**Kick-off: steam-locomotive contest robot and cart**

The college robot club needs a radio-controlled, two-legged walking robot dressed as a steam locomotive, with the cart that it pulls. In the contest it collects a seated passenger, brings them to the goal and leaves a key on a hanging target. The club builds, transports and repairs its machines itself. We need one set this year.

**Targets**
- The robot walks; only the cart may have wheels. The floor is level, smooth, dry and indoors.
- Passenger: 70 kg, seated.
- Speed: 0.5 m/s alone, 0.25 m/s with the passenger.
- Alone, it makes a half turn on the spot within 8 s. With the cart on, it must swing 30° to either side at a bend.
- Nobody may touch it during the run, so it couples to the cart itself, even if it arrives 30 mm off line.
- The key must fasten itself to a light hanging bar 1.5 m above the floor, and stay there.
- Robot and cart pass a gate 1.6 m high and 1.5 m wide.
- Robot and cart together weigh at most 40 kg, for two people to carry.
- Drive power comes from the club's 12 V packs (2.4 Ah, 116 x 46 x 46 mm). One pack lasts a 3-minute run.
- One stop button cuts every drive.
- The audience must recognise a locomotive at once. Before the run the cart is shown as a station; the crew then changes it by hand into a carriage.

**Cost and making**

The budget is modest: spend on what makes it walk and save on the dressing. The maker is a small student metalwork and model shop. Nobody there welds aluminium, and there is no money for tooling that serves a single part.

The designer's answer:

**What the run asks of the machine**

I allow 18 kg for the walker and 10 kg for the cart. With rubber on the floor at a friction of about 0.5, the walker can pull 18 x 9.81 x 0.5 = 88 N before it slips. The loaded cart should roll at about 25 N. The pull must therefore stay well under 88 N at every step, and that shapes the hitch as much as the legs.

**1. Feet that need no balancing**

Jointed legs would need a hip drive of about 65 N x 0.5 m = 33 N m each, plus balance control. I choose feet that reach under the whole body instead. Each has an outer skid 290 mm from the centre line and a sole that ends 135 mm beyond it. The walker's weight should then stay over whichever foot stands; the margin is least at the ends of the stride and has to be tested there.

The price is that each foot must step over the other's sole. So the soles are 15 mm tubes. Even with the turning gear's bridge and screws, the right one stays under 24 mm high.

**2. One crankshaft for the stride**

Two cranks of 55 mm throw stand half a turn apart on one shaft. Each swings a slotted rocker, which pushes its leg 390 mm along two rails. A turn gives 780 mm.

- Motor: 8 N m at 135 rpm. Gears of 18 and 54 teeth give 45 rpm and about 22.5 N m after losses.
- Need: a 65 N pull takes 65 x 0.78 / 2π = 8 N m on average. With lifting and friction I estimate 14 N m r.m.s., to be tested.
- Each leg runs on eight acetal rollers with needle bearings. Plain slides would be simpler, but the foot's load lies beside the rails and would press them hard.

The cranks, rockers and leg plates are aluminium 7075. The main shaft is C45 steel, 15 mm thick with 12 mm journals in 6001 bearings.

**3. Lift from the same shaft**

Separate lift motors would have to keep time with the stride. A cam bolted to each crank cannot lose it. The 94 mm acetal cam has a throw of 33 mm and turns in a fork 99 mm above the link's pivot, so it swings the 120 mm parallel links by 18° each way at mid-step. One foot rises 32 mm while the other presses down 24 mm, which parts them by about 57 mm. The cams lead the cranks by 5°, so that the turning plate is up before it reaches the other sole.

**4. Turning on one foot**

Both legs share one crankshaft, so unequal strides cannot steer. The right foot carries a 320 mm plate whose pivot is 10 mm from the centre line. The walker stands on it and turns.

A 20-tooth pulley drives an 80-tooth one, and the belt runs within the sole's height. The motor's 3 N m becomes about 11.4 N m, at 31°/s. I estimate 8.4 N m for a turn with the passenger's cart on. PTFE strips take the load between plate and sole.

**5. Catching the cart**

A hook would need exact steering. Here the robot backs an upright 12 mm pin into a fork on the cart's tongue, whose mouth opens to 40 mm on either side. Backing further slides the tongue into the cart. For about the last 90 mm, a gear on a swinging arm climbs a row of pins and draws the cart in.

The arm then pushes a trigger. A wire frees a lock, and a hinged frame drops its rod in front of the pin.

- Drawing in while pulling the trigger takes an estimated 76 N. At the gear's 31.5 mm pitch radius that is 2.4 N m. The motor gives 2.5 and the torque limiter slips at 2.8.
- On the arm it is 76 N x 0.25 m = 19 N m, against 20 N m from a worm motor that also holds without power.

**6. A soft drawbar**

The walker stops at every step while the cart rolls on. A rigid bar would jerk the feet loose. The tongue pulls through a spring of 25 N preload and 0.3 N/mm. A pull of 65 N stretches it (65 - 25) / 0.3 = 133 mm, of 175 mm available.

**7. A cart that tracks**

Two swivel castors lead and two fixed ones follow, so the cart trails like a trailer. The passenger sits left of centre, beside the tongue. The left rear wheel takes about 700 x 0.90 x 0.67 = 420 N plus its share of the cart, and is rated for 60 kg.

The rear floor bar is a 25 x 25 x 2 tube in 6061. It sees 124 N m at a bolt hole, or about 116 MPa, roughly half its yield. Four legs end 10 mm above the floor and catch the cart if someone steps on its end.

**8. The key**

A fixed pole with the key at 1.5 m would reach about 1.6 m and leave no room under the gate. The pole slides 435 mm instead, raised by a worm winch and lowered by its own weight. The bar presses a paddle, a sear lets go and a spring shuts the jaw. As the pole sinks, it slips out of the key's hooks.

**9. Frame, dressing and wiring**

Without welding, the frame is square tube and sheet joined by M4 bolts. A crush sleeve stands in the tube at each bolt, because a 1 mm wall would cave in under the bolt's load. The locomotive is mostly black foam. Each cloth side of the cart rolls up into a hook at its front end for the station and hangs down for the carriage. Its pipe ends 23 mm behind the hook, so the crew slides the roll about 35 mm forward to lay it in. The hook alone would let the rear end of the 636 mm roll sag, so a hook-and-loop strap ties that end to the cart's top tie. Only the strap's top end is glued to the cloth, at the tie. Going round roll and tie takes about 295 mm of its 340 mm, which leaves 45 mm to fasten.

The stop button drops a relay that feeds all the drives. Two leads flex: one hangs in a loop outside the right leg, and one arches over the arm's pivot, where the swing only bends it.

**Making one set**
- Tubes, angles and rails: sawn and drilled.
- Plates: laser-cut, with bearing seats reamed. Bent metal pieces are aluminium 5052, which takes the brake.
- Cams, guides and roller blocks: milled from acetal plate, so no moulds.
- Shafts, bushes and rollers: turned. Cranks: milled. Gear wheel and pinion: hobbed.
- Foam: laser-cut, routed or bent warm. Seat and footboard: routed plywood.
- Bought: gear motors, bearings, belt, limiter, castors, hook-and-loop straps, radio and fasteners.

**Assembly and service**
1. Press in the sleeves, bolt up the frame and check its diagonals.
2. Hang the links; fit shaft, motor, cranks and rockers, then the hitch.
3. Build the feet, roll them onto their rails and hang these on the links.
4. Turn one full cycle slowly from a bench supply with the feet off the floor, then one on it.
5. Add arm, pole, electrics and leads. Try the stop button with the feet off the floor.
6. Fit the shell, hang the key on the pole, build the cart and couple it.

For the battery and drive, unhook the key and lift the boiler off its hook-and-loop tape.

**Check against the brief**

| Target | Verdict |
|---|---|
| Walks, with wheels only on the cart | Wheels: met, as the walker touches the floor only with rubber pads and its turning plate. Walking to be tested |
| 70 kg passenger | To be tested: the rear floor bar and rear wheel pass by the sums above, but the whole load path needs a load test |
| 0.25 m/s loaded | 0.29 m/s at 22 rpm; torque to be tested |
| 0.5 m/s alone | Missed until a trial shows more: the drive gives 0.58, but rocking may hold it near 30 rpm, 0.39 m/s. Would that do for the club? If not, the stride must grow to at least 0.5 x 60 / (2 x 30) = 0.5 m, which takes longer rails and feet and more torque; a longer stride also rocks the body harder, so whether it still allows 30 rpm must be tested |
| Half turn in 8 s | 180 / 31 = 5.8 s by the drive's rating; to be tested |
| 30° swing with cart | Hitch allows 40°; torque to be tested |
| Coupling 30 mm off line | Fork opens to 40 mm; full sequence to be tested |
| Key at 1.5 m | Height met: the paddle reaches about 1.67 m; release, and whether the key stays on the bar, to be tested |
| Gate 1.6 x 1.5 m | Met: robot under 1.4 m high, even at mid-step, and under 0.7 m wide; cart 1.435 m high, about 1.3 m wide with its curtains, and under 1.4 m even with the castors swung outward |
| 40 kg | Budget 28 kg; may grow to about 33, to be weighed |
| 3-minute run | 2.4 x 60 / 28 A = 5.1 min at the walking motor's current limit; to be tested |
| Stop button | Met by the circuit; to be tried |
| Recognised as a locomotive | To be tested on an audience |
| Station to carriage by hand | To be tested: a hook and a strap hold each rolled side, so the crew has two grips a side to free; whether the cloth lets the roll slide forward into the hook must be tried too |
| Modest budget | Not costed: bought parts, material and shop hours must be priced before release |

**Weak spots**
- On one foot, legs and rails give. I estimate that only 6 mm remains between the turning plate and the left sole. The gap must be measured under load in the first slow cycle on the floor; if they touch, the rails and leg plates must be stiffer or the cams' throw larger.
- The draw motor and the arm motor have almost no rated torque to spare while the trigger is pulled. I must measure that pull before ordering them: above 2.5 / 0.0315 = 79 N, both must be stronger and the limiter reset.
- The key's acrylic jaw stands only a light spring. If that doesn't hold the key on the bar, the jaw's rod must be metal and its spring stronger.

The model below still has the 390 mm stride. I need the club's answer on speed before I release the frame, legs, rails and rockers.

design.py (build123d, millimetres) builds the pieces and their assembly, and ends with product, the parts list, where each made piece names the folder of its shop programs. Its other words: bodies: what moves as one, the first standing still; joins: how the copies of a body hold; joints: a tree, each at 0 in the pose drawn; stops: copies that meet at the end of a range; loops: pins that close a linkage; couples: gears, screws, belts and cables; followers: pushed along until they touch; rolls: how it runs on the floor; springs: their two ends; cables: drawn only; order: each copy with the way it comes from, and how far; show: about six seconds of the product at work; along: threaded on before the wire is fixed; beside: lies by the product; carries: the load of its use; yearly: how many are made in a year; spec: the ratings, loads, sizes and flows of such a product; turn: leaves its place by turning; drives: what moves each axis; tools: tool points with their payload; balances: it walks, flies, swims or balances. Part 1 of 5:

FILE: design.py
"""Two-legged contest robot dressed as a steam locomotive, with the cart that it pulls.

The robot faces -y; its right side is -x. Sizes across it are given for the left side (side = 1).
"""
from collections import defaultdict
from contextlib import contextmanager
from dataclasses import dataclass
from functools import cache
from math import acos, asin, atan2, cos, degrees, dist, hypot, pi, radians, sin, sqrt, tan

from build123d import *


# ---------------------------------------------------------------- stock and standard parts
SLIM, SMALL, TUBE, LARGE = 12, 15, 20, 25  # square tubes
WALL, STOUT_WALL, SOLE_WALL = 1, 1.5, 2
SLEEVE_D, SLEEVE_BORE = 6, 4.2  # crush sleeve, wherever a bolt passes through a square tube
SLEEVE_HOLE = SLEEVE_D - 0.1
SHEET, PLATE, LINK = 2, 3, 5  # aluminium sheet
FOAM, THIN_FOAM, SKIN_FOAM, FOAM_BOARD = 10, 5, 3, 50
CLEAR = {3: 3.4, 4: 4.5, 5: 5.5, 6: 6.6, 8: 9, 10: 11}
PITCH = {3: 0.5, 4: 0.7, 5: 0.8, 6: 1, 8: 1.25, 10: 1.5}
BUTTON_HEAD = {3: (5.7, 1.65), 4: (7.6, 2.2), 5: (9.5, 2.75), 6: (10.5, 3.3), 8: (14, 4.4)}  # ISO 7380
NUT = {3: (5.5, 2.4), 4: (7, 3.2), 6: (10, 5.2), 8: (13, 6.8), 10: (16, 8.4)}  # ISO 4032
LOCK_NUT = {3: 4, 4: 5, 6: 7, 8: 9.2, 10: 11.4}  # heights, ISO 10511
CLINCH = {3: (4.2, 6.3, 1.5), 4: (5.4, 7.9, 2)}  # self-clinching nuts: shank, body and its height
KEYS = {12: (4, 2.5, 1.8), 15: (5, 3, 2.3)}  # DIN 6885, by shaft: width, depth in the shaft and in the hub
DOWEL = 3  # ISO 2338
WASHER = {4: (4.3, 12, 1), 8: (8.4, 16, 1.6)}  # ISO 7093 and ISO 7089
HARD_PIN, DRAWBAR_PIN = (5, 40), (5, 35)  # ISO 8734
NEEDLE_BEARING = (9, 9)  # HK0509: outside, width
BEARING = {"6001": (12, 17.1, 28, 8), "688": (8, 10.6, 16, 5)}  # bore, inner ring, outside, width
SCREW_LENGTHS = (6, 8, 10, 12, 16, 20, 25, 30, 35, 40, 45, 50, 55, 60, 70, 80)
MAGNET, REED = (6, 3), (23, 14, 6)
SUNK_HEAD = 6.72  # ISO 10642 M3
PRESS, PLAY = 0.03, 0.1
PIN_D, PIN_SHOULDER, PIN_THREAD = 8, 10, 11  # ISO 7379 shoulder screw, M6
BUSH_D, BUSH_FLANGE = 12, 4  # the flange spaces a link from the piece that carries its pin

# ---------------------------------------------------------------- feet and legs; y from the middle of the leg
STRIDE, STRIDE_MIDDLE = 390, -27
SOLE_Z, SKID_Z = 4, 7  # undersides of the sole's tubes and of the skids
SOLE_MIDDLE = SOLE_Z + SMALL / 2
SKID_X, SKID_ENDS = 290, (-363, 423)
SKID_INNER = SKID_X - TUBE / 2
TAB, TAB_HOLE, TAB_GRIP = (90, 75), 22.5, (50, 70)
LEG_HALF = 85  # inner faces of the two leg plates
SOLE_Y, SOLE_END = LEG_HALF - SMALL / 2, -120
TOE_HALF, TOE_PAD = 135, (30, 40)
CLEAT, CLEAT_HOLE = 25, 15
SOLE_BOLTS = (SKID_INNER - CLEAT_HOLE, 220, SOLE_END + CLEAT_HOLE)
BELT_GUARD, BELT_GUARD_BOLTS = 35, (72, 146)
LEG_TOP, LEG_INNER, NOTCH_X = 352, 105, 207
NOTCH_ARC, NOTCH_BOLTS = [(LEG_INNER, 129), (160, 115), (NOTCH_X, 96)], [(187, 120), (214, 76)]
RAIL_D, RAIL_Z, MAIN_RAIL_X, INNER_RAIL_X = 25, 312, 175, 48
MAIN_RAIL_WALL, INNER_RAIL_WALL = 1.2, 1.5
BLOCK, BLOCK_BOLTS = (40, 80, 12), [(-14.6, -33), (14.6, 33)]  # holds a roller over and one under the rail
ROLLER_D, ROLLER_WAIST, ROLLER_GROOVE = 24, 20, 13
MAIN_ROLLER, INNER_ROLLER = 18, 15  # lengths: the inner ones float on their pins, so that the two rails need not be true to each other
ROLLER_Z = (RAIL_D + ROLLER_WAIST) / 2 + PLAY
WEB_X, WEB_BOLTS = 137, [(152, 200), (152, 250)]
BRACE_X, BRACE_BOLTS = 266, [(251, 197), (251, 238)]
OUTRIGGER_Z, OUTRIGGER_BOLTS, TIE_Z, TIE = 145, (113, 158), 200, 8
ANKLE = (274, 95)  # toe and top of the ankle plate
DRIVE_PIN_Z = 365

# ---------------------------------------------------------------- turning plate, in the right foot
DISC_D, DISC_X, DISC_T, GRIP_T = 320, 10, 1.5, 1.5
DISC_TOP = GRIP_T + DISC_T
BELT_PITCH, BELT_WIDTH, BELT_BACK, PITCH_LINE = 5, 9, 1.7, 0.57  # HTD 5M
GROOVE = (3.2, 0.55, 0.45)  # HTD 5M: its width, its centre inside the rim, and the radius of the tips
PULLEY_TEETH, PULLEY_T, PULLEY_SCREWS = (80, 20), 10, 18
TURN_MOTOR_X = DISC_X + 232.6  # for a belt of 725
TURN_BEARING_Z, BRIDGE_SCREW = 6, 28
PIVOT_FLANGE, PIVOT_SCREWS, PIVOT_SPIGOT = 36, 14, 10
TURN_BRACKET_Z, TURN_BRACKET_BOLTS = 25, [(228, 45), (258, 45)]

# ---------------------------------------------------------------- body frame
INNER_X, SIDE_X = 89, 284  # middles of the long tubes
CENTRE_TRUSS_X = INNER_X + TUBE / 2
SIDE_TRUSS_X = SIDE_X - TUBE / 2 - SHEET
LOWER_Z, UPPER_Z = 376, 480
CROSS_Y, CROSS_Z = (-290, 300), UPPER_Z + TUBE
FRAME_TOP, FRAME_REAR = CROSS_Z + TUBE / 2, CROSS_Y[1] + TUBE / 2
POST_Y, POST_FOOT = {-1: (-260, -77), 1: (130,)}, 367  # the posts behind the arm and the mast
POSTS = (*POST_Y[-1], *POST_Y[1])
LOWER_BOLTS, UPPER_BOLTS, INNER_BOLTS = (-450, *POSTS, 270), (*POSTS, 250), (-335, -312, -100, 140, 245)
BULKHEAD_Y, BULKHEAD_BOLTS = -302, [(-286, 436), (-286, 458)]
STAY_X = INNER_X - TUBE / 2 - PLATE

# ---------------------------------------------------------------- leg lift: parallel links and cam; points are (y, z)
PIVOTS, PIVOT_D = ((-421, 437), (200, 437)), 10
SWING, SWING_DROP = 120, 80
SWING_DOWN = degrees(asin(SWING_DROP / SWING))  # below level, with both feet on the floor
HANGER_Z = PIVOTS[0][1] - SWING_DROP
HANGER_Y = [y + SWING * cos(radians(SWING_DOWN)) for y, z in PIVOTS]
INNER_LINK_X, OUTER_LINK_X = 114.5, 250
YOKE_BAR, YOKE_SCREWS = (24, 8), (38, 52)
EARS = (INNER_LINK_X + LINK + BUSH_FLANGE, OUTER_LINK_X - BUSH_FLANGE)
HEAD_T, HEAD_HALF = 10, 19  # cross heads
CAM_PLAY = 0.25  # on each side, in its fork
LIFT_TUBE_X, LIFT_FRONT, LIFT_BOLTS = 290, -444, (-428, -412)
CAM_X, CAM_T, CAM_D, CAM_THROW, CAM_SCREW_R, FORK = 113, 8, 94, 33, 18, 137  # the feet pass 57 apart in height
CAM_EARLY = 5  # the feet change over so far before the cranks' dead centres, so that the turning plate is up before it reaches the other sole
FORK_WAY = (8, 558)  # width and top of the slots in the cab front, into which the forks swing

# ---------------------------------------------------------------- stride: crank, rod and rocker
SHAFT, ROCKER_PIVOT = (200, 536), (STRIDE_MIDDLE, 860)
SHAFT_D, JOURNAL_D, SHAFT_HALF, KEY_LENGTH = 15, 12, 133, 18
THROW, ROD, ROCKER_ARM, ROCKER_BEND, SLOT = 55, 370, 150, 34.3, (457, 547)
ROD_SECTION, ROD_EYE = (14, 8), 26  # its ends are spot-faced to the thickness of a link
SLOT_WIDTH = BUSH_D + 0.25
HOUSING_D, HOUSING_T, HOUSING_SCREWS, HOUSING_DOWELS = 50, 10, 20, (30, 150)
DOWEL_SLOT = (DOWEL + 1.5, DOWEL + 0.05)  # length and width: the first dowel places a housing, the second only keeps it from turning
CRANK_T, CRANK_PILOT = 12, 24
AXLE_D, HUB_D, HUB_END, HUB_SCREWS, CLIP_GROOVE = 12, 18, 140, 15, (9, 1.15)  # groove for DIN 6799 9
TRUSS_BACK = (246, 604), (ROCKER_PIVOT[0] + 14, ROCKER_PIVOT[1] + 18)
TRUSS_WEB_ENDS, TRUSS_WEB_BOLTS, TRUSS_WEB_INSET = (75, 355), (88, 215, 342), 11  # along that edge
MODULE, WHEEL_TEETH, PINION_TEETH, GEAR_FACE, GEAR_HUB, BACKLASH = 1.5, 54, 18, 12, 9, 0.1
WHEEL_X, MOTOR_FACE_X = -70, -56
WALK_MOTOR = (SHAFT[0], SHAFT[1] + MODULE * (WHEEL_TEETH + PINION_TEETH) / 2)
MOTOR_POSTS, POST_D, POST_SPIGOT = [(-36, 4), (36, 4), (0, 36)], 12, (7, 2.5)

# ---------------------------------------------------------------- bought motors
# gearhead diameter and length, can diameter and length, pilot, screw circle, screw, shaft diameter and length
WALK_GEARMOTOR = (42, 55, 45, 76, 25, 35, 4, 12, 26)
TURN_GEARMOTOR = (36, 45, 36, 57, 20, 28, 3, 8, 21)
DRAW_GEARMOTOR = (42, 40, 38, 105, 25, 35, 4, 8, 25)
# gearbox, the shaft's distance from its end, can, shaft, screws
WINCH_WORM = ((40, 58, 33), 20, (31, 57), (8, 17), [(x, y) for x in (-14, 14) for y in (-12, 28)])
ARM_WORM = ((46, 72, 38), 23, (36, 60), (12, 20), [(x, y) for x in (-16, 16) for y in (-14, 34)])
FLAT = 0.5  # depth of the flat on a motor shaft

# ---------------------------------------------------------------- coupling arm
ARM_PIVOT, ARM_Z, ARM, ARM_TAIL = (-303, -265), 690, 415, 32
ARM_SCREW, TIP_BOLTS = 24, (ARM - 65, ARM - 42)
ARM_BRACKET, ARM_MOTOR_Z, ARM_BUSH_Z, ARM_POST_D, ARM_PIN = (50, 30), 636, 669, 20, 5
ARM_BRACKET_SCREWS, ARM_BRACKET_DROP, ARM_BUFFER_Z = (-10, 26), 16, 583
HOOD, HOOD_BOLTS = (245, 320, 55), (260, 305)  # from, to, height
GEAR_Z, GEAR_T, GEAR_TEETH, GEAR_TIP, RACK_PITCH, RACK_PIN = 705, 5, 11, 41, 18, 6
LIMITER_D, LIMITER_BOSS, LIMITER_SPIGOT, LIMITER_SET_Z = 32, (22, 22), (16, 13), -13  # torque limiter under the gear
GEAR_R = GEAR_TEETH * RACK_PITCH / (2 * pi)

# ---------------------------------------------------------------- key pole; the key's points are (x, z)
POLE, POLE_ENDS = (315, 168), (330, 1300)
MAST_Y, MAST_TOP, MAST_BOLTS, WINCH_BOLTS = POST_Y[1][0], 930, (522, 575), (790, 915)
GUIDE_Z, GUIDE_T, GUIDE_SCREW = (782, 918), 12, 14
WINCH_X = SIDE_X + TUBE / 2
DRUM_D, DRUM_Z, CORD_Y, CORD = 24, 860, POLE[1] + 25, 1
DRUM_Y = CORD_Y + (DRUM_D + CORD) / 2
COLLAR_Z = (POLE_ENDS[0] + 5, GUIDE_Z[1] + GUIDE_T)
POLE_STROKE = GUIDE_Z[0] - GUIDE_T - COLLAR_Z[0]
KEY_STUDS, KEY_STUD_D, KEY_HOOK, KEY_T, KEY_ROD = (1218, 1288), 8, 30, 8, 5  # the key
KEY_BEND, KEY_LEGS, KEY_MOUTH = 25, (52, 25), 15  # the lower hook is open up to so many degrees above level
JAW, JAW_TURN, JAW_OVER, JAW_TAIL, JAW_SOCKET = (268, 1250), 70, 4, (22, -60), (18, 32)
SEAR, SEAR_TURN, SEAR_PIN = (248, 1220), 15, (24, 172)
PRONG, PRONG_SCREWS, PRONG_TOP = (231, 1193), (237, 247), 1210
KEY_ANCHOR, KEY_SPRING = (288, 1335), (8, 0.6)  # a spring's sizes are its outside and its wire
SEAR_SPRING, SEAR_SPRING_X, SEAR_SPRING_ENDS = (4, 0.4), 232, (1203, 1219)

# ---------------------------------------------------------------- hitch on the robot
HITCH_Y, HITCH_Z = (110, 270), UPPER_Z - TUBE
HITCH_GUSSET_BOLTS = [(-45, HITCH_Z), (45, HITCH_Z), (0, 435), (0, 385)]
HITCH_BAR_Z, HITCH_BAR_BOLTS, HITCH_POST_BOLTS = 235, (120, 260), (258, 300)
HITCH_BAR_TOP = HITCH_BAR_Z + TUBE / 2
KING_Y, KING_D, KING_TOP, HITCH_SWING = 350, 12, 323, 40  # the hitch pin, about which the cart swings, pitches and rolls

# ---------------------------------------------------------------- tongue; y from the hitch pin, points are (y, z)
TONGUE_Z, TONGUE_FRONT = 278, 25
TONGUE_TOP = TONGUE_Z + LARGE / 2
NOSE_T, NOSE_MOUTH, NOSE_BOLTS = 8, (40, -36), (38, 62)
TIP_BAR, TIP_ARM, TIP_SPACER, TIP_TAIL, TIP_PIN = 14, 150, 60, (30, 12), 22  # coupling frame
TIP_HINGE = (132, TONGUE_TOP + NOSE_T + TIP_BAR / 2)
TIP_TURN, TIP_OVER = 45, 5  # it is lifted so much further, to let the lock snap in
TIP_X = LARGE / 2 + PLATE + BUSH_FLANGE
LOCK_NOSE, LOCK_TURN, LOCK_PIN, LOCK_CORD, LOCK_ARM = 30, 25, 20, 39, (36, -75)
LOCK_SPRING, LOCK_ANCHOR, WIRE_STOP = (7, 0.7), (108, 277), (208, 368)
CHEEK_BOLTS = (85, 203)
CART_Y, CART_YAW = 382, -1.5  # of the cart's front arch, with the drawbar spring just taken up
DRAW, STRETCH = 346, 175  # the cart runs in so far on the tongue, and back so far against the spring
GUIDE_Y, TONGUE_GUIDE, TONGUE_GUIDE_SCREW = (190, 470), (56, 45, 16), 23  # on the cart
DRAWBAR_SPRING, SPRING_SEAT, TONGUE_STOP = (42, 2.5), (44, 8), (16, 10)

# ---------------------------------------------------------------- cart; y from its front arch
ARCH_X, ARCH_GAP, KNEE_Z, ARCH_TOP, SLANT = 575, 710, 1060, 1435, 56
FLOOR_Z = 230  # underside of the floor bars
FLOOR_MIDDLE, FLOOR_TOP = FLOOR_Z + LARGE / 2, FLOOR_Z + LARGE
RAFTER = (ARCH_TOP - LARGE / 2 - KNEE_Z) / sin(radians(SLANT))
EAVE = (ARCH_X - RAFTER * cos(radians(SLANT)), ARCH_TOP - LARGE / 2)
TOP_BOLTS, EAVE_BOLTS, KNEE_BOLTS = (22, 120), (22, 125), (38, 108)  # from their corners
EAVE_TIE, KNEE_TIE = 70, 18
FOOT_BOLTS, SILL_BOLTS = (FLOOR_MIDDLE, 280), ((300, 330), (30, 75))
FLOOR_BOLTS, TIP_LEG = (550, 520), (10, 205)  # the leg's foot and its lower bolt
RUNNERS = ((505, LARGE), (290, TUBE), (70, TUBE))  # x and size of the long bars under the floor
BEARER_X = RUNNERS[2][0]
CASTOR_Y, CASTOR_H, CASTOR_TRAIL, CASTOR_WHEEL = 135, 165, 40, (125, 32)
AXLE_Y, AXLE_BOLTS = 635, (-30, 30)  # the rear wheels do not swivel, so the cart tracks like a trailer
CASTOR_SPIGOT, WHEEL_SPIGOT = 14, 10
HOOK_EYE, HOOK_R, HOOK_ARC, HOOK_LINER = (156, 46), 38, (10, 120), (10, 5)  # the eye lies so far down the rafter and outside it
CURTAIN, CLOTH, PIPE_D, PIPE_Z = (40, ARCH_GAP - 40), 0.3, 50, 192
CURTAIN_STRAP, CURTAIN_STRAP_Y = (25, 340, 2), CURTAIN[1] - 60  # goes round the top tie and the rear end of the rolled curtain; only its top end is glued
LADDER_Z, LADDER_ENDS, LADDER_HANGERS, SLEEPER, SLEEPER_PITCH = 120, (80, 1870), (110, 660), 60, 110
SEAT_X, FOOTBOARD_X, SEAT_T, SEAT_LIP = (35, 345), (55, 305), 6, 20
GUARD_T, GUARD_TOP, GUARD_BOLTS = 4, 345, (110, 260)  # toe guard
RACK_Z, RACK_BAR, RACK_ENDS, RACK_PINS = (625, 749), (16, 6), (-402, 100), 12
RACK_X = -(ARCH_X - LARGE / 2 - SHEET - RACK_BAR[0] / 2)
RACK_FIRST, RACK_BOLTS, RACK_PLATE_BOLTS = -390, (-45, 85), (660, 720)
TRIGGER_Y, TRIGGER_TURN, TRIGGER_FACE, TRIGGER_PIN, TRIGGER_CORD, TRIGGER_BOLTS = -273, 15, 13, 18, 64, (-15, 45)
SHEATH_D, SHEATH_CLIP = 5, (-222, 17)  # of the trigger's wire, and its clip on the front floor bar
TRIGGER_TAB = (114, 60, 30)  # the bent end of the trigger plate: from, length, angle

# ---------------------------------------------------------------- shell
BOILER_R, BOILER_Z, BOILER_ENDS, BOILER_WRAP = 260, 692, (-355, 290), 250
DOME_SKIRT, DOME_RISE, DOME_NOTCH = 10, 68, (106, 512)
DOME_HOLLOWS = ((0, 490, 12), (0, 440, 25), (58, 240, 42))  # steps in its back: centre, diameter, floor
CHIMNEY_R, CHIMNEY_Y, CHIMNEY_TOP = 100, -195, 1300
LAMP_D, LAMP_Z, LAMP_FRONT, LENS_D = 82, 1008, -375, 74
NUMBER, NUMBER_Z, NUMBER_SEAT = (228, 78), 828, -416
MARK_D, MARK_Z, MARK_SEAT, MARK_T = 180, 533, -398, 40
HANDWHEEL_D, HANDWHEEL_Z, STEM_D, STEM_SEAT, TRIM = 72, 722, 12, -420, 2
DEFLECTOR, DEFLECTOR_ENDS, DEFLECTOR_RIBS = [(290, 738), (265, 917), (240, 945)], (-443, -95), (-300, -150)
CAB_EAVE, CAB_TOP, WINDOW, WINDOW_D = 985, 1068, (188, 934), 78
BEAM_Y, BEAM_Z, BOARD_Z, BOARD_T = -485, (356, 388, 414), 592, 28
BOARD_X = SIDE_TRUSS_X + SHEET
SKIRT_GROOVE, SKIRT_RIM, SKIRT_HOLLOW = 6, 10, 16  # the hollow in its back
SKIRT_X, SKIRT_Y, SKIRT, MOTIF_D, MOTIF_Z = 306, -185, (236, 222, 25), 100, 458

# ---------------------------------------------------------------- electrics; points are (x, y), those on the panel (x, z)
TRAY_Z, TRAY_T, TRAY_ENDS, TRAY_BOLTS = UPPER_Z + TUBE / 2, 1.5, (-275, 80), (-250, 70)
DECK = TRAY_Z + TRAY_T
STANDOFF, PCB_T = 8, 1.6
DRIVER, DRIVERS = (90, 76), [(-49, -200), (49, -200)]
CONTROLLER, CONTROLLERS = (90, 56), [(-49, -124), (49, -124)]
BATTERY, BATTERY_AT, STRAP_BOLT = (116, 46, 46), (-20, 20), 37
SPEED_CONTROLLER, SPEED_CONTROLLER_AT = (50, 56, 30), (-45, -58)
RECEIVER_AT, LOGIC_CELL_AT, RELAY_AT, FUSE_AT, BUS_AT = (10, -62), (53, -60), (68, 0), (62, 50), (0, -260)
PANEL_BOLT, STOP_AT, TOGGLE_AT = 35, (0, 580), (34, 535)
DRIVER_PLUGS = {"supply": (0, -31), "motor A": (-24, -31), "motor B": (24, -31), "signal": (0, 32)}
SUPPLY_PITCH, MOTOR_PITCH = 5, 3.96  # XT30 and JST VH: no supply lead fits a motor's socket
CONTROLLER_PLUGS = {"signal": (0, -22), "switch A": (-22, -22), "switch B": (22, -22), "radio": (-22, 22), "speed": (2, 22), "supply": (24, 22), "angle": (39, 0)}
PHASE_R, PHASE_ANGLE, POLE_MAGNET, POLE_REEDS = 33, 120, (-4, 16), (769.5, 942.5)
ARM_PLUG = (14, 24, 9)
LEAD_D, LEAD_CLIP, LEAD_REACH = 5, (9, 9, 1), 15  # a pair of motor wires; its P-clip's eye, band and foot; from the clip's bolt to its eye
LEAD_SPACER, LEG_LEAD_Z = (8, 25), 240  # the right leg's lead hangs on two of these spacers, outside all that the leg sweeps
LEAD_TIE, LEAD_TIE_Y, LEAD_ARCH = (3.6, 1.1), 50, 18  # the arm's lead: its tie's band and distance from the pivot, and its height over the arm at the pivot

X, Y, Z = Vector(1, 0, 0), Vector(0, 1, 0), Vector(0, 0, 1)
BASE = (Align.CENTER, Align.CENTER, Align.MIN)
TOP = (Align.CENTER, Align.CENTER, Align.MAX)


# ================================================================ worked-out places
def polar(length, angle, origin=(0, 0)):
    return origin[0] + length * cos(radians(angle)), origin[1] + length * sin(radians(angle))


def bearing_of(origin, point):
    return degrees(atan2(point[1] - origin[1], point[0] - origin[0]))


def corner_angle(a, b, opposite):
    return degrees(acos((a * a + b * b - opposite * opposite) / (2 * a * b)))


def rod_end(crank_pin):
    """The rocker's pin for a place of the crank's pin."""
    turn = corner_angle(ROCKER_ARM, dist(ROCKER_PIVOT, crank_pin), ROD)
    return polar(ROCKER_ARM, bearing_of(ROCKER_PIVOT, crank_pin) - turn, ROCKER_PIVOT)


DEAD_CENTRE = bearing_of(SHAFT, ROCKER_PIVOT) + corner_angle(dist(SHAFT, ROCKER_PIVOT), ROD + THROW, ROCKER_ARM)
CHANGE_OVER = DEAD_CENTRE - CAM_EARLY
CRANK_ANGLE = {-1: CHANGE_OVER, 1: CHANGE_OVER + 180}
CAM_LEAD = 270 - CHANGE_OVER  # of each cam on its crank
CAM_CENTRE = {side: polar(CAM_THROW, angle + CAM_LEAD, SHAFT) for side, angle in CRANK_ANGLE.items()}
CRANK_PIN = {side: polar(THROW, angle, SHAFT) for side, angle in CRANK_ANGLE.items()}
ROCKER_PIN = {side: rod_end(pin) for side, pin in CRANK_PIN.items()}
ROCKER_ANGLE = {side: bearing_of(ROCKER_PIVOT, pin) + ROCKER_BEND for side, pin in ROCKER_PIN.items()}
LEG_Y = {side: ROCKER_PIVOT[0] - (ROCKER_PIVOT[1] - DRIVE_PIN_Z) / tan(radians(angle)) for side, angle in ROCKER_ANGLE.items()}
PULLEY_R = [teeth * BELT_PITCH / (2 * pi) - PITCH_LINE for teeth in PULLEY_TEETH]
ARM_OUT = degrees(asin((ARM_PIVOT[0] - RACK_X - GEAR_R) / ARM))
KEY_SPRING_ENDS = [polar(*JAW_TAIL, JAW), KEY_ANCHOR]
HOOK_PLAY = 1.5  # from a post's axis to the end of the spring that is hooked on it
LOCK = polar(TIP_TAIL[1] / 2 + LOCK_NOSE, 90 - TIP_TURN, polar(TIP_TAIL[0] - 3, -TIP_TURN, TIP_HINGE))  # the tail's thrust runs through its pivot
LOCK_SPRING_ENDS = [polar(*LOCK_ARM, LOCK), LOCK_ANCHOR]
SPRING_ROOM = (GUIDE_Y[0] + TONGUE_GUIDE[2] / 2, GUIDE_Y[1] - TONGUE_GUIDE[2] / 2 - SPRING_SEAT[1])
SPRING_PIN_Y = CART_Y + SPRING_ROOM[1] + SPRING_SEAT[1] + DRAWBAR_PIN[0] / 2
TONGUE_STOP_Y = CART_Y + STRETCH + GUIDE_Y[1] + (TONGUE_GUIDE[2] + TONGUE_STOP[0]) / 2


def on_rafter(down, out=0):
    """A point (x, z) of the arch: so far down the rafter from the eave, and so far outside its middle."""
    return polar(out, 90 - SLANT, polar(down, -SLANT, EAVE))


def corner_holes(size, inset=4):
    return [(x * (size[0] / 2 - inset), y * (size[1] / 2 - inset)) for x in (-1, 1) for y in (-1, 1)]


def circle_of(radius, count, start=0, origin=(0, 0)):
    return [polar(radius, start + 360 * k / count, origin) for k in range(count)]


# ================================================================ features
def outline(points, radius=0, mode=Mode.ADD):
    """A polygon with rounded corners, in the open sketch."""
    clockwise = sum(a[0] * b[1] - a[1] * b[0] for a, b in zip(points, [*points[1:], points[0]])) < 0
    with BuildSketch(mode=Mode.PRIVATE) as shape:
        Polygon(*(points[::-1] if clockwise else points), align=None)
        if radius:
            fillet(shape.vertices(), radius)
    add(shape.sketch, mode=mode)


def window(points, radius=5):
    outline(points, radius, Mode.SUBTRACT)


def box_outline(u0, u1, v0, v1):
    return [(u0, v0), (u1, v0), (u1, v1), (u0, v1)]


def holes(points, d):
    with Locations(*points):
        Circle(d / 2, mode=Mode.SUBTRACT)


def bar(a, b, width, mode=Mode.ADD):
    """A strip with round ends about a and b."""
    with Locations(Location(((a[0] + b[0]) / 2, (a[1] + b[1]) / 2), bearing_of(a, b))):
        SlotCenterToCenter(dist(a, b), width, mode=mode)


def stop_slot(centre, radius, start, turn, pin):
    """The curved slot in which a stop pin runs from end to end."""
    slack = degrees(0.25 / radius)
    SlotArc(Edge.make_circle(radius, Plane((*centre, 0)), start + slack, start + turn - slack), pin + 0.5, mode=Mode.SUBTRACT)


def drill(at, way, d, depth):
    with Locations(Plane(at, z_dir=way)):
        Cylinder(d / 2, depth, align=BASE, mode=Mode.SUBTRACT)


def tapped(at, way, size, depth):
    """A blind thread, drilled three pitches deeper."""
    drill(at, way, size, depth)
    drill(at, way, size - PITCH[size], depth + 3 * PITCH[size])


def folded(points, thickness, plane=Plane.XY, radius=None):
    """The section of a bent sheet whose middle runs through the points."""
    with BuildSketch(plane) as section:
        with BuildLine():
            FilletPolyline(*points, radius=(radius or thickness) + thickness / 2)
        trace(line_width=thickness)
    return section.sketch


def turned(points):
    """A half section (radius, z), to be revolved about Z."""
    with BuildSketch(Plane.XZ) as section:
        outline(points)
    return section.sketch


def gear_section(teeth):
    pitch = MODULE * teeth / 2
    base, root, tip = pitch * cos(radians(20)), pitch - 1.25 * MODULE, pitch + MODULE
    involute = lambda r: degrees(tan(acos(base / r)) - acos(base / r))
    half = lambda r: 90 / teeth - degrees(BACKLASH / 2 / pitch) + involute(pitch) - involute(max(r, base))
    low = max(base, root + 0.4 * MODULE)
    with BuildSketch() as section:
        with BuildLine():
            for k in range(teeth):
                mid, foot = 360 * k / teeth, half(low) + degrees(0.2 * MODULE / root)
                for flank in (-1, 1):
                    Line(polar(root, mid + flank * foot), polar(low, mid + flank * half(low)))
                    ThreePointArc(*(polar(r, mid + flank * half(r)) for r in (low, (low + tip) / 2, tip)))
                Line(polar(tip, mid - half(tip)), polar(tip, mid + half(tip)))
                Line(polar(root, mid + foot), polar(root, mid + 360 / teeth - foot))
        make_face()
    return section.sketch


@dataclass
class Tube:
    """A square tube along X with bolt holes along Y (across, `drop` below its middle) and Z (down); special holes are (at, way, diameter, depth)."""
    size: float
    ends: tuple
    across: tuple = ()
    down: tuple = ()
    wall: float = WALL
    mitres: tuple = (0, 0)
    special: tuple = ()
    drop: float = 0

    def bolt_holes(self):
        return [((x, -self.size / 2, -self.drop), Y) for x in self.across] + [((x, 0, self.size / 2), -Z) for x in self.down]


TUBES = {}


def square_tube(piece):
    """A crush sleeve is pressed through the near wall of each bolt hole and stands on the far one, which the bolt then clamps."""
    sizes = TUBES[piece]
    size, wall, ends = sizes.size, sizes.wall, sizes.ends
    with BuildPart() as tube:
        with BuildSketch(Plane.YZ.offset(ends[0] - size)):
            Rectangle(size, size)
            Rectangle(size - 2 * wall, size - 2 * wall, mode=Mode.SUBTRACT)
        extrude(amount=ends[1] - ends[0] + 2 * size)
        for end, way, mitre in zip(ends, (1, -1), sizes.mitres):
            split(bisect_by=Plane((end, 0, 0), z_dir=(way, tan(radians(mitre)), 0)))
        for at, way in sizes.bolt_holes():
            drill(at, way, SLEEVE_HOLE, wall)
            drill(at, way, SLEEVE_BORE, size)
        for hole in sizes.special:
            drill(*hole)
    return tube.part


def crush_sleeve(size, wall):
    return sleeve(SLEEVE_D, SLEEVE_BORE, size - wall)


def coil(spring, length):
    outside, wire = spring
    return sleeve(outside, outside - 2 * wire, length)


def spacer_rod(d, length, screw):
    """A round rod along Z with a thread in each end."""
    with BuildPart() as rod:
        Cylinder(d / 2, length, align=BASE)
        chamfer(rod.edges().filter_by(GeomType.CIRCLE), 0.5)
        tapped((0, 0, 0), Z, screw, 2.5 * screw)
        tapped((0, 0, length), -Z, screw, 2.5 * screw)
    return rod.part


def sleeve(d, bore, length, edge=0.0):
    with BuildPart() as ring:
        Cylinder(d / 2, length, align=BASE)
        Hole(bore / 2)
        if edge:
            chamfer(ring.edges().filter_by(GeomType.CIRCLE), edge)
    return ring.part


def flanged_bush(bore, d, length, flange_d, flange):
    """Its flange lies below z = 0."""
    with BuildPart() as bush:
        revolve(turned([(bore / 2 + 0.3, -flange), (flange_d / 2, -flange), (flange_d / 2, 0), (d / 2, 0), (d / 2, length - 0.4),
                        (d / 2 - 0.4, length), (bore / 2 + 0.3, length), (bore / 2, length - 0.3), (bore / 2, 0.3 - flange)]), Axis.Z)
    return bush.part


def pad(size, thickness):
    with BuildPart() as piece:
        with BuildSketch():
            RectangleRounded(*size, 2)
        extrude(amount=thickness)
    return piece.part


def disc(d, thickness):
    with BuildPart() as piece:
        Cylinder(d / 2, thickness, align=BASE)
    return piece.part


# ================================================================ feet and legs
TAB_Y = (SKID_ENDS[0] + TAB[1] / 2, SKID_ENDS[1] - TAB[1] / 2)
CLEAT_Y = LEG_HALF - SMALL - CLEAT_HOLE
TUBES["Skid"] = Tube(TUBE, SKID_ENDS, across=(-CLEAT_Y, CLEAT_Y), drop=SKID_Z + TUBE / 2 - SOLE_MIDDLE,
                     special=[((y + off, 0, -TUBE / 2), Z, CLEAR[3], WALL) for y in TAB_Y for off in (-TAB_HOLE, TAB_HOLE)])


def make_skid():
    return square_tube("Skid")


def make_skid_tab():
    with BuildPart() as tab:
        with BuildSketch():
            outline(box_outline(TUBE / 2 - TAB[0], TUBE / 2, -TAB[1] / 2, TAB[1] / 2), 3)
        extrude(amount=PLATE)
        with Locations(*(Plane((0, y, 0), z_dir=-Z) for y in (-TAB_HOLE, TAB_HOLE))):
            CounterSinkHole(CLEAR[3] / 2, SUNK_HEAD / 2, counter_sink_angle=90)
    return tab.part


def make_tab_grip():
    return pad(TAB_GRIP, SKID_Z - PLATE)


def make_thin_tab_grip():
    """On the right foot: it clears the floor while the foot turns, and grips when the pull rocks the foot back."""
    return pad(TAB_GRIP, GRIP_T)


TUBES["Sole bar"] = Tube(SMALL, (SOLE_END, SKID_INNER), across=(*SOLE_BOLTS, *BELT_GUARD_BOLTS), wall=SOLE_WALL,
                         special=[((DISC_X + x, 0, SMALL / 2), -Z, 2.3, SOLE_WALL) for x in (-BRIDGE_SCREW, BRIDGE_SCREW)])


def make_sole_bar():
    return square_tube("Sole bar")


TUBES["Toe bar"] = Tube(SMALL, (-TOE_HALF, TOE_HALF), across=(-CLEAT_Y, CLEAT_Y))


def make_toe_bar():
    return square_tube("Toe bar")


def make_toe_pad():
    return pad(TOE_PAD, SOLE_Z)


def make_thin_toe_pad():
    """On the right foot, which stands on its turning plate alone while it turns."""
    return pad(TOE_PAD, SHEET)


def make_cleat():
    with BuildPart() as cleat:
        with BuildSketch():
            outline([(0, 0), (CLEAT, 0), (CLEAT, SHEET), (SHEET, SHEET), (SHEET, CLEAT), (0, CLEAT)])
        extrude(amount=SMALL / 2, both=True)
        drill((CLEAT_HOLE, 0, 0), Y, 4.1, SHEET)
        drill((0, CLEAT_HOLE, 0), X, 4.1, SHEET)
    return cleat.part


def rail_way(at, radius):
    """The window for a rail and its two rollers, and the holes for the bolts of their block."""
    slot, rail, top = MAIN_ROLLER / 2 + 0.2, RAIL_D / 2 + 2, ROLLER_Z + ROLLER_D / 2 + 1.4
    half = [(slot, -top), (slot, -rail), (rail, -slot), (rail, slot), (slot, rail), (slot, top)]
    window([(at[0] + hand * x, at[1] + hand * z) for hand in (1, -1) for x, z in half], radius)
    holes([(at[0] + x, at[1] + z) for x, z in BLOCK_BOLTS], 4.1)


def make_leg_plate():
    """The other foot's sole passes under its notch."""
    with BuildPart() as plate:
        with BuildSketch():
            with BuildLine():
                Polyline(NOTCH_ARC[-1], (NOTCH_X, SOLE_Z), (SKID_INNER, SOLE_Z), (SKID_INNER, 28), (294, 32), (265, 315), (243, LEG_TOP), (148, LEG_TOP), (148, 296), (LEG_INNER, 262), NOTCH_ARC[0])
                ThreePointArc(*NOTCH_ARC)
            make_face()
            fillet(vertices(), 2)
            window(box_outline(172, 222, 200, 250), 2)
            window(box_outline(205, 242, 275, 326))
            rail_way((MAIN_RAIL_X, RAIL_Z), 2)
            holes([(x, SOLE_MIDDLE) for x in SOLE_BOLTS[:2]] + [(x, OUTRIGGER_Z) for x in OUTRIGGER_BOLTS] + NOTCH_BOLTS, 4.1)
            holes(WEB_BOLTS + BRACE_BOLTS + TURN_BRACKET_BOLTS, CLEAR[4])
        extrude(amount=SHEET, dir=Z)
    return plate.part


def make_notch_doubler():
    """Lies behind the corner of the leg plate's notch."""
    return gusset([(179, 111), (NOTCH_X + 1, 98), (NOTCH_X + 1, 68), (222, 68), (222, 108), (190, 129), (179, 129)], NOTCH_BOLTS, WALL)


def make_ankle_plate():
    """Doubles the leg plate where the sole is bolted on."""
    with BuildPart() as plate:
        with BuildSketch():
            outline([(NOTCH_X, SOLE_Z), (ANKLE[0], SOLE_Z), (ANKLE[0], SOLE_Z + SMALL), (NOTCH_X, ANKLE[1])], 2)
            holes([(x, SOLE_MIDDLE) for x in SOLE_BOLTS[:2]] + [TURN_BRACKET_BOLTS[0], NOTCH_BOLTS[1]], CLEAR[4])
        extrude(amount=STOUT_WALL)
    return plate.part


def leg_channel(web_x, lip_x, z0, z1):
    """Section of a channel that stands between the leg plates; web_x is the middle of its web."""
    y = LEG_HALF - SHEET / 2
    return folded([(lip_x, -y), (web_x, -y), (web_x, y), (lip_x, y)], SHEET, Plane.XY.offset(z0)), z1 - z0


def make_leg_web():
    """Stiffens the leg and carries the pin that the rocker drives."""
    low, high, top = 185, 265, DRIVE_PIN_Z + 12
    with BuildPart() as web:
        extrude(*leg_channel(WEB_X + SHEET / 2, WEB_X + 25, low, top))
        with BuildSketch(Plane.YZ):
            outline([(-90, low), (90, low), (90, high), (75, high), (12, top), (-12, top), (-75, high), (-90, high)])
            window([(-55, low + 18), (55, low + 18), (55, high - 5), (0, top - 40), (-55, high - 5)], 8)
            holes([(0, DRIVE_PIN_Z)], 6.1)
        extrude(amount=SKID_X, mode=Mode.INTERSECT)
        for x, z in WEB_BOLTS:
            drill((x, -LEG_HALF, z), Y, CLEAR[4], 2 * LEG_HALF)
    return web.part


def make_leg_brace():
    low, high = 188, 248
    with BuildPart() as brace:
        extrude(*leg_channel(BRACE_X - SHEET / 2, BRACE_X - 25, low, high))
        with BuildSketch(Plane.YZ):
            outline([(-72, low), (72, low), (35, high - 16), (-35, high - 16)])
        extrude(amount=SKID_X, mode=Mode.SUBTRACT)
        for x, z in BRACE_BOLTS:
            drill((x, -LEG_HALF, z), Y, CLEAR[4], 2 * LEG_HALF)
        drill((BRACE_X, 0, LEG_LEAD_Z), -X, CLEAR[4], SHEET)  # for the clip of the turning motor's lead
    return brace.part


TUBES["Outrigger arm"] = Tube(SMALL, (INNER_RAIL_X - 11, OUTRIGGER_BOLTS[1] + 10), across=(INNER_RAIL_X, *OUTRIGGER_BOLTS))


def make_outrigger_arm():
    return square_tube("Outrigger arm")


def make_outrigger_plate():
    x, low = INNER_RAIL_X, OUTRIGGER_Z - 12
    with BuildPart() as plate:
        with BuildSketch():
            outline([(x - 10, low), (x + 10, low), (x + 10, 210), (x + 26, 258), (x + 20, LEG_TOP), (x - 20, LEG_TOP), (x - 26, 258), (x - 10, 210)], 3)
            rail_way((x, RAIL_Z), 2)
            holes([(x, OUTRIGGER_Z), (x, TIE_Z)], 4.1)
        extrude(amount=PLATE)
    return plate.part


def make_outrigger_tie():
    with BuildPart() as tie:
        Box(2 * LEG_HALF, TIE, TIE)
        for end in (-1, 1):
            tapped((end * LEG_HALF, 0, 0), -end * X, 4, 10)
    return tie.part


def make_slide_block():
    with BuildPart() as block:
        with BuildSketch():
            RectangleRounded(BLOCK[0], BLOCK[1], 3)
            rail_way((0, 0), 2.2)
        extrude(amount=BLOCK[2])
        for z in (-ROLLER_Z, ROLLER_Z):
            drill((-BLOCK[0] / 2, z, BLOCK[2] / 2), X, HARD_PIN[0] - 0.1, BLOCK[0])
    return block.part


def roller(length):
    """Its groove fits the rail, and its bore grips a needle bearing."""
    bore, half = (NEEDLE_BEARING[0] - 0.1) / 2, length / 2
    with BuildPart() as piece:
        with BuildSketch(Plane.XZ):
            outline([(bore + 0.3, -half), (ROLLER_D / 2, -half), (ROLLER_D / 2, half), (bore + 0.3, half), (bore, half - 0.3), (bore, 0.3 - half)])
            holes([(ROLLER_WAIST / 2 + ROLLER_GROOVE, 0)], 2 * ROLLER_GROOVE)
        revolve(axis=Axis.Z)
    return piece.part


def make_main_roller():
    return roller(MAIN_ROLLER)


def make_inner_roller():
    return roller(INNER_ROLLER)


# ================================================================ turning plate
def make_turning_plate():
    with BuildPart() as plate:
        with BuildSketch():
            Circle(DISC_D / 2)
        extrude(amount=DISC_T)
        with Locations(*(Plane((*at, 0), z_dir=-Z) for at in circle_of(PULLEY_SCREWS, 4))):
            CounterSinkHole(3.9 / 2, SUNK_HEAD / 2, counter_sink_angle=90)
    return plate.part


def make_plate_grip():
    return sleeve(DISC_D - 4, 200, GRIP_T)


def pulley_rim(radius, teeth):
    width, inside, tip = GROOVE
    centre, lip = radius - inside, radius - tip
    turn = corner_angle(centre, lip, width / 2 + tip)  # from a groove to the centre of its rounded tip
    sweep = 180 - corner_angle(lip, width / 2 + tip, centre)
    with BuildSketch(mode=Mode.PRIVATE) as rim:
        with BuildLine():
            for k in range(teeth):
                mid = 360 * k / teeth
                on_tip = lambda hand, share: polar(tip, mid + hand * (turn - share * sweep), polar(lip, mid + hand * turn))
                for hand in (-1, 1):
                    ThreePointArc(*(on_tip(hand, share) for share in (0, 0.5, 1)))
                ThreePointArc(on_tip(-1, 1), polar(centre - width / 2, mid), on_tip(1, 1))
                ThreePointArc(*(polar(radius, mid + angle) for angle in (turn, 180 / teeth, 360 / teeth - turn)))
        make_face()
    return rim.sketch


def make_plate_pulley():
    bore, inner, outer, width = BEARING["688"]
    with BuildPart() as pulley:
        with BuildSketch():
            add(pulley_rim(PULLEY_R[0], PULLEY_TEETH[0]))
            holes(circle_of(41, 6, 30), 34)
            holes([(0, 0)], outer - 2)
        extrude(amount=PULLEY_T)
        drill((0, 0, 0), Z, outer - 0.01, TURN_BEARING_Z + width - DISC_TOP)
        with Locations(*(Plane((*at, 0), z_dir=-Z) for at in circle_of(PULLEY_SCREWS, 4))):
            CounterSinkHole(3 / 2, 4.6 / 2, counter_sink_angle=90)  # M3, relieved for the foot of the screw's head
    return pulley.part


def make_plate_pivot():
    """Its flange spreads the belt's pull over the bridge; the plate hangs on the screw in its foot while the leg is in the air."""
    bore, inner, _, width = BEARING["688"]
    top, spigot = SOLE_Z + SMALL - TURN_BEARING_Z, PIVOT_SPIGOT / 2
    with BuildPart() as pivot:
        revolve(turned([(0, PLAY), (bore / 2 - 0.3, PLAY), (bore / 2, PLAY + 0.3), (bore / 2, width), (inner / 2 - PLAY, width), (inner / 2 - PLAY, top - PLATE), (PIVOT_FLANGE / 2, top - PLATE),
                        (PIVOT_FLANGE / 2, top), (spigot, top), (spigot, top + SHEET - 0.5), (spigot - 0.3, top + SHEET - 0.2), (0, top + SHEET - 0.2)]), Axis.Z)
        tapped((0, 0, PLAY), Z, 5, 9.5)
        for at in circle_of(PIVOT_SCREWS, 4, 45):
            drill((*at, top), -Z, 3, PLATE)
    return pivot.part


BRIDGE_SCREWS = [(x, y) for x in (-BRIDGE_SCREW, BRIDGE_SCREW) for y in (-SOLE_Y, SOLE_Y)]


def make_bridge():
    with BuildPart() as bridge:
        with BuildSketch():
            RectangleRounded(80, 2 * LEG_HALF, 3)
            holes([(0, 0)], PIVOT_SPIGOT + PLAY)
            holes(BRIDGE_SCREWS + circle_of(PIVOT_SCREWS, 4, 45), 3.2)
        extrude(amount=SHEET)
    return bridge.part


def make_belt_guard():
    """Reaches from a sole bar over one run of the belt."""
    y, z, half = -WALL / 2, (SMALL - WALL) / 2, (BELT_GUARD_BOLTS[1] - BELT_GUARD_BOLTS[0]) / 2
    with BuildPart() as guard:
        extrude(folded([(y, 2 - SMALL / 2), (y, z), (-BELT_GUARD, z)], WALL, Plane.YZ), amount=half + 8, both=True)
        for x in (-half, half):
            drill((x, 0, 0), -Y, CLEAR[4], WALL)
    return guard.part


def motor_holes(motor, play=0.4):
    holes([(0, 0)], motor[4] + play)
    holes(circle_of(motor[5] / 2, 4, 45), CLEAR[motor[6]])


def make_turn_motor_bracket():
    """Its slots set the belt's tension."""
    y, z = LEG_HALF - PLATE / 2, TURN_BRACKET_BOLTS[0][1] - TURN_BRACKET_Z
    with BuildPart() as bracket:
        extrude(folded([(-y, z + 10), (-y, PLATE / 2), (y, PLATE / 2), (y, z + 10)], PLATE, Plane.YZ, 4), amount=26, both=True)
        with BuildSketch():
            with Locations(*circle_of(TURN_GEARMOTOR[5] / 2, 4, 45)):
                Circle(CLEAR[3] / 2)
            Circle(TURN_GEARMOTOR[4] / 2 + 0.2)
        extrude(amount=PLATE, mode=Mode.SUBTRACT)
        with BuildSketch(Plane.XZ):
            for x, _ in TURN_BRACKET_BOLTS:
                bar((x - TURN_MOTOR_X - 3, z), (x - TURN_MOTOR_X + 3, z), CLEAR[4])
        extrude(amount=LEG_HALF, both=True, mode=Mode.SUBTRACT)
    return bracket.part


# ================================================================ lift frames and their links
def rail(front, wall):
    rear = HANGER_Y[1] + HEAD_T / 2
    with BuildPart() as tube:
        with BuildSketch(Plane.YZ.offset(front)):
            Circle(RAIL_D / 2)
            Circle(RAIL_D / 2 - wall, mode=Mode.SUBTRACT)
        extrude(amount=rear + 3 - front)
        for y in HANGER_Y:
            drill((y, 0, RAIL_D / 2), -Z, 4.1, RAIL_D)
    return tube.part


def make_main_rail():
    return rail(LIFT_FRONT - 14, MAIN_RAIL_WALL)


def make_inner_rail():
    return rail(LIFT_FRONT, INNER_RAIL_WALL)

def make_cross_head():
    """Joins the rails and hangs on the links; drawn about the rails' height."""
    h, pin, end = HEAD_HALF, HANGER_Z - RAIL_Z, LIFT_TUBE_X - TUBE / 2
    with BuildPart() as head:
        with BuildSketch():
            outline([(INNER_RAIL_X - h, -h), (EARS[1] - 20, -h), (end - 20, -10), (end, -10), (end, 10), (EARS[1], 14), (EARS[1], pin + 9), (EARS[1] - 18, pin + 9),
                     (EARS[1] - 24, h), (EARS[0] + 24, h), (EARS[0] + 18, pin + 9), (EARS[0], pin + 9), (EARS[0], h), (INNER_RAIL_X - h, h)], 4)
            holes([(INNER_RAIL_X, 0), (MAIN_RAIL_X, 0)], RAIL_D + PLAY)
            bar((82, 0), (141, 0), 24, Mode.SUBTRACT)
            bar((208, 0), (226, 0), 22, Mode.SUBTRACT)
        extrude(amount=HEAD_T / 2, both=True)
        for x in (INNER_RAIL_X, MAIN_RAIL_X):
            drill((x, h, 0), -Y, 4.1, 2 * h)
        tapped((EARS[0], pin, 0), X, 6, 12.5)
        tapped((EARS[1], pin, 0), -X, 6, 12.5)
        tapped((end, 0, 0), -X, 4, 12)
    return head.part


TUBES["Lift tube"] = Tube(TUBE, (LIFT_FRONT + 6, HANGER_Y[1] + 12), across=(*LIFT_BOLTS, *HANGER_Y))


def make_lift_tube():
    return square_tube("Lift tube")


def make_lift_end_plate():
    y, x = LIFT_FRONT - SHEET / 2, LIFT_TUBE_X + (TUBE + SHEET) / 2
    with BuildPart() as plate:
        extrude(folded([(INNER_RAIL_X - 22, y), (x, y), (x, LIFT_BOLTS[1] + 9)], SHEET), amount=18, both=True)
        drill((MAIN_RAIL_X, LIFT_FRONT, 0), -Y, RAIL_D + 0.3, SHEET)
        for at in LIFT_BOLTS:
            drill((x - SHEET / 2, at, 0), X, CLEAR[4], SHEET)
    return plate.part


def swing_link(fork):
    upright = lambda across, up: polar(up, 90 + SWING_DOWN, polar(across, SWING_DOWN))
    gap = CAM_D / 2 + CAM_PLAY
    with BuildPart() as link:
        with BuildSketch():
            bar((0, 0), (SWING, 0), 22)
            if fork:
                half = [(18, -12), (gap + 18, 28), (gap + 18, 56), (gap + 5, FORK), (gap, FORK), (gap, 46), (18, 16)]
                outline([upright(*at) for at in half + [(-across, up) for across, up in half[::-1]]], 2)
            holes([(0, 0), (SWING, 0)], BUSH_D)
            holes([(x, 0) for x in YOKE_SCREWS], 4.1)
        extrude(amount=LINK)
    return link.part


def make_swing_link():
    return swing_link(False)


def make_follower_link():
    """The rear inner link, with the fork in which the cam turns."""
    return swing_link(True)


def make_yoke_bar():
    """Makes the two links of a pair swing as one; its length sets the end play of their bushes."""
    length = OUTER_LINK_X - INNER_LINK_X - LINK
    with BuildPart() as yoke:
        with Locations((sum(YOKE_SCREWS) / 2, 0, 0)):
            Box(*YOKE_BAR, length, align=BASE)
        for x in YOKE_SCREWS:
            tapped((x, 0, 0), Z, 4, 10)
            tapped((x, 0, length), -Z, 4, 10)
    return yoke.part


def make_pivot_rod():
    return spacer_rod(PIVOT_D, SIDE_TRUSS_X - CENTRE_TRUSS_X - PLATE, 5)


def make_rod_bush():
    return flanged_bush(PIVOT_D + 0.08, BUSH_D + PRESS, SIDE_TRUSS_X - OUTER_LINK_X - PLAY, BUSH_D + 2, INNER_LINK_X - CENTRE_TRUSS_X - PLATE - PLAY)


def make_pin_bush():
    return flanged_bush(PIN_D + 0.05, BUSH_D + PRESS, PIN_SHOULDER - BUSH_FLANGE - PLAY, 16, BUSH_FLANGE - PLAY)


# ================================================================ walking drive
HOUSING_X = CENTRE_TRUSS_X + PLATE
CRANK_X = CAM_X + CAM_T
KEY_X = SHAFT_HALF - KEY_LENGTH / 2 - 1.5
WHEEL_KEY_X = WHEEL_X - (GEAR_FACE + GEAR_HUB) / 2
PINION_KEY_Z = MOTOR_FACE_X - WHEEL_X + (GEAR_FACE - GEAR_HUB) / 2  # from the motor's face
HUB_PLAY = 0.02  # of a hub on its shaft
CAM_SCREW_AT = [polar(CAM_SCREW_R, CAM_LEAD - CAM_EARLY - back) for back in (0, 70)]


def seat_floor(d):
    return d / 2 - KEYS[d][1]


def keyseat(d, way, z):
    """In a shaft of that diameter along Z, open toward `way`."""
    with BuildSketch(Plane(way * seat_floor(d) + z * Z, x_dir=Z, z_dir=way)) as seat:
        SlotOverall(KEY_LENGTH, KEYS[d][0])
    extrude(seat.sketch, amount=KEYS[d][0], mode=Mode.SUBTRACT)


def keyway(d):
    """In a hub for that shaft: its width (D10), and its floor from the axis."""
    return KEYS[d][0] + 0.05, (d + HUB_PLAY) / 2 + KEYS[d][2]


def make_main_shaft():
    r, journal = SHAFT_D / 2, JOURNAL_D / 2
    half = [(0, SHAFT_HALF), (journal - 0.5, SHAFT_HALF), (journal, SHAFT_HALF - 0.5), (journal, HOUSING_X), (r - 0.5, HOUSING_X), (r, HOUSING_X - 0.5)]
    with BuildPart() as shaft:
        revolve(turned(half + [(x, -z) for x, z in half[::-1]]), Axis.Z)
        keyseat(JOURNAL_D, X, -KEY_X)
        keyseat(SHAFT_D, X, WHEEL_KEY_X)
        keyseat(JOURNAL_D, -X, KEY_X)
    return shaft.part


def make_bearing_housing():
    bore, inner, outer, width = BEARING["6001"]
    with BuildPart() as housing:
        revolve(turned([(outer / 2 + 0.4, 0), (HOUSING_D / 2, 0), (HOUSING_D / 2, HOUSING_T), (outer / 2 - 2, HOUSING_T), (outer / 2 - 2, width), (outer / 2, width), (outer / 2, 0.4)]), Axis.Z)
        for at in circle_of(HOUSING_SCREWS, 3, 90):
            drill((*at, 0), Z, 4, HOUSING_T)
        for angle in HOUSING_DOWELS:
            drill((*polar(HOUSING_SCREWS, angle), 0), Z, DOWEL - 0.02, HOUSING_T)
    return housing.part


def make_shaft_spacer():
    return sleeve(16, JOURNAL_D + PLAY, CAM_X - HOUSING_X - BEARING["6001"][3])


def keyed_bore(d, z0, z1):
    with BuildSketch(Plane.XY.offset(z0)) as bore:
        Circle((d + HUB_PLAY) / 2)
        Rectangle(*keyway(d)[::-1], align=(Align.MIN, Align.CENTER))
    extrude(bore.sketch, amount=z1 - z0, mode=Mode.SUBTRACT)


def make_crank():
    """Its pilot centres the cam; it has the cam's holes for either side."""
    with BuildPart() as crank:
        with BuildSketch():
            with BuildLine():
                lean = degrees(acos((23 - 9) / THROW))
                ThreePointArc(polar(23, lean), (-23, 0), polar(23, -lean))
                ThreePointArc(polar(9, lean, (THROW, 0)), (THROW + 9, 0), polar(9, -lean, (THROW, 0)))
                for turn in (lean, -lean):
                    Line(polar(23, turn), polar(9, turn, (THROW, 0)))
            make_face()
            holes([(THROW, 0)], 6)
            holes([(x, hand * y) for x, y in CAM_SCREW_AT for hand in (-1, 1)], CLEAR[4])
        extrude(amount=CRANK_T)
        Cylinder(CRANK_PILOT / 2 - 0.025, CAM_T, align=TOP)
        keyed_bore(JOURNAL_D, -CAM_T, CRANK_T)
        drill((-23, 0, CRANK_T / 2), X, 5, 23)
    return crank.part


def make_cam():
    """An eccentric: it presses its foot down for half a turn, and lifts it over the other foot for the other half."""
    centre = polar(CAM_THROW, CAM_LEAD)
    with BuildPart() as cam:
        with BuildSketch():
            with Locations(centre):
                Circle(CAM_D / 2)
            holes([(0, 0)], CRANK_PILOT)
            holes(CAM_SCREW_AT, 4)
            holes([polar(24, CAM_LEAD + turn, centre) for turn in (-38, 38)], 24)
        extrude(amount=CAM_T)
    return cam.part


def make_connecting_rod():
    with BuildPart() as rod:
        with BuildSketch():
            bar((0, 0), (ROD, 0), ROD_SECTION[0])
            with Locations((0, 0), (ROD, 0)):
                Circle(10)
            holes([(0, 0), (ROD, 0)], BUSH_D)
        extrude(amount=ROD_SECTION[1])
        for x in (0, ROD):
            drill((x, 0, LINK), Z, ROD_EYE, ROD_SECTION[1])
    return rod.part


def make_rocker():
    """Its slot drives the leg along the rails, and leaves it free to rise."""
    pin = polar(ROCKER_ARM, -ROCKER_BEND)
    with BuildPart() as rocker:
        with BuildSketch():
            outline([(-24, 24), (-24, -22), (pin[0] - 6, pin[1] - 18), (pin[0] + 18, pin[1] - 8), (260, -17), (SLOT[1] + 14, -14), (SLOT[1] + 14, 14), (120, 20)], 12)
            window([(28, 9), (28, -26), (pin[0] - 2, pin[1] + 16), (240, 5)], 6)
            bar((SLOT[0], 0), (SLOT[1], 0), SLOT_WIDTH, Mode.SUBTRACT)
            for x in (270, 360):
                bar((x, 0), (x + 60, 0), 12, Mode.SUBTRACT)
            holes([(0, 0)], HUB_D + PLAY)
            holes([pin], 6.1)
            holes(circle_of(HUB_SCREWS, 3), CLEAR[3])
        extrude(amount=LINK)
    return rocker.part


def make_rocker_hub():
    inner, outer, r, bore = HOUSING_X + PLAY - (SHAFT_HALF - LINK), HUB_END - PLAY - (SHAFT_HALF - LINK), HUB_D / 2, AXLE_D / 2 + 0.05
    with BuildPart() as hub:
        revolve(turned([(bore, inner), (r, inner), (r, -5), (20, -5), (20, 0), (r, 0), (r, outer - 0.5), (r - 0.5, outer), (bore, outer)]), Axis.Z)
        for at in circle_of(HUB_SCREWS, 3):
            drill((*at, 0), -Z, CLEAR[3], 5)
    return hub.part


def make_rocker_axle():
    r, end = AXLE_D / 2, HUB_END + 5
    root, wall = CLIP_GROOVE[0] / 2, HUB_END + CLIP_GROOVE[1]
    half = [(0, end), (r - 0.5, end), (r, end - 0.5), (r, wall), (root, wall), (root, HUB_END), (r, HUB_END)]
    with BuildPart() as axle:
        revolve(turned(half + [(x, -z) for x, z in half[::-1]]), Axis.Z)
    return axle.part


def make_axle_spacer():
    return sleeve(AXLE_D + 3, AXLE_D + 1, 2 * CENTRE_TRUSS_X)


def make_gear_wheel():
    with BuildPart() as wheel:
        extrude(gear_section(WHEEL_TEETH), amount=GEAR_FACE)
        Cylinder(15, GEAR_FACE + GEAR_HUB, align=BASE)
        keyed_bore(SHAFT_D, 0, GEAR_FACE + GEAR_HUB)
        drill((-15, 0, GEAR_FACE + GEAR_HUB / 2), X, 5, 15)
        for at in circle_of(27, 6, 30):
            drill((*at, 0), Z, 16, GEAR_FACE)
    return wheel.part


def make_pinion():
    with BuildPart() as pinion:
        extrude(gear_section(PINION_TEETH), amount=GEAR_FACE)
        Cylinder(11, GEAR_HUB, align=TOP)
        keyed_bore(WALK_GEARMOTOR[7], -GEAR_HUB, GEAR_FACE)
        drill((-11, 0, -GEAR_HUB / 2), X, 5, 11)
    return pinion.part


def make_motor_plate():
    with BuildPart() as plate:
        with BuildSketch():
            outline([(-45, -8), (-22, -24), (22, -24), (45, -8), (45, 12), (9, 45), (-9, 45), (-45, 12)], 6)
            motor_holes(WALK_GEARMOTOR, HUB_PLAY)
            holes(MOTOR_POSTS, POST_SPIGOT[0])
        extrude(amount=PLATE)
    return plate.part


def make_motor_post():
    """Its spigots set the motor's distance from the main shaft."""
    length, r, spigot, reach = CENTRE_TRUSS_X + MOTOR_FACE_X - PLATE, POST_D / 2, (POST_SPIGOT[0] - 0.04) / 2, POST_SPIGOT[1]
    end = [(0, -reach), (spigot - 0.3, -reach), (spigot, 0.3 - reach), (spigot, 0), (r, 0)]
    with BuildPart() as post:
        revolve(turned(end + [(x, length - z) for x, z in end[::-1]]), Axis.Z)
        tapped((0, 0, -reach), Z, 4, 12)
        tapped((0, 0, length + reach), -Z, 4, 12)
    return post.part


# ================================================================ body frame
ARM_BRACKET_AT = [(ARM_PIVOT[1] + y, z - ARM_BRACKET_DROP) for y in ARM_BRACKET_SCREWS for z in (ARM_MOTOR_Z, ARM_BUSH_Z)]
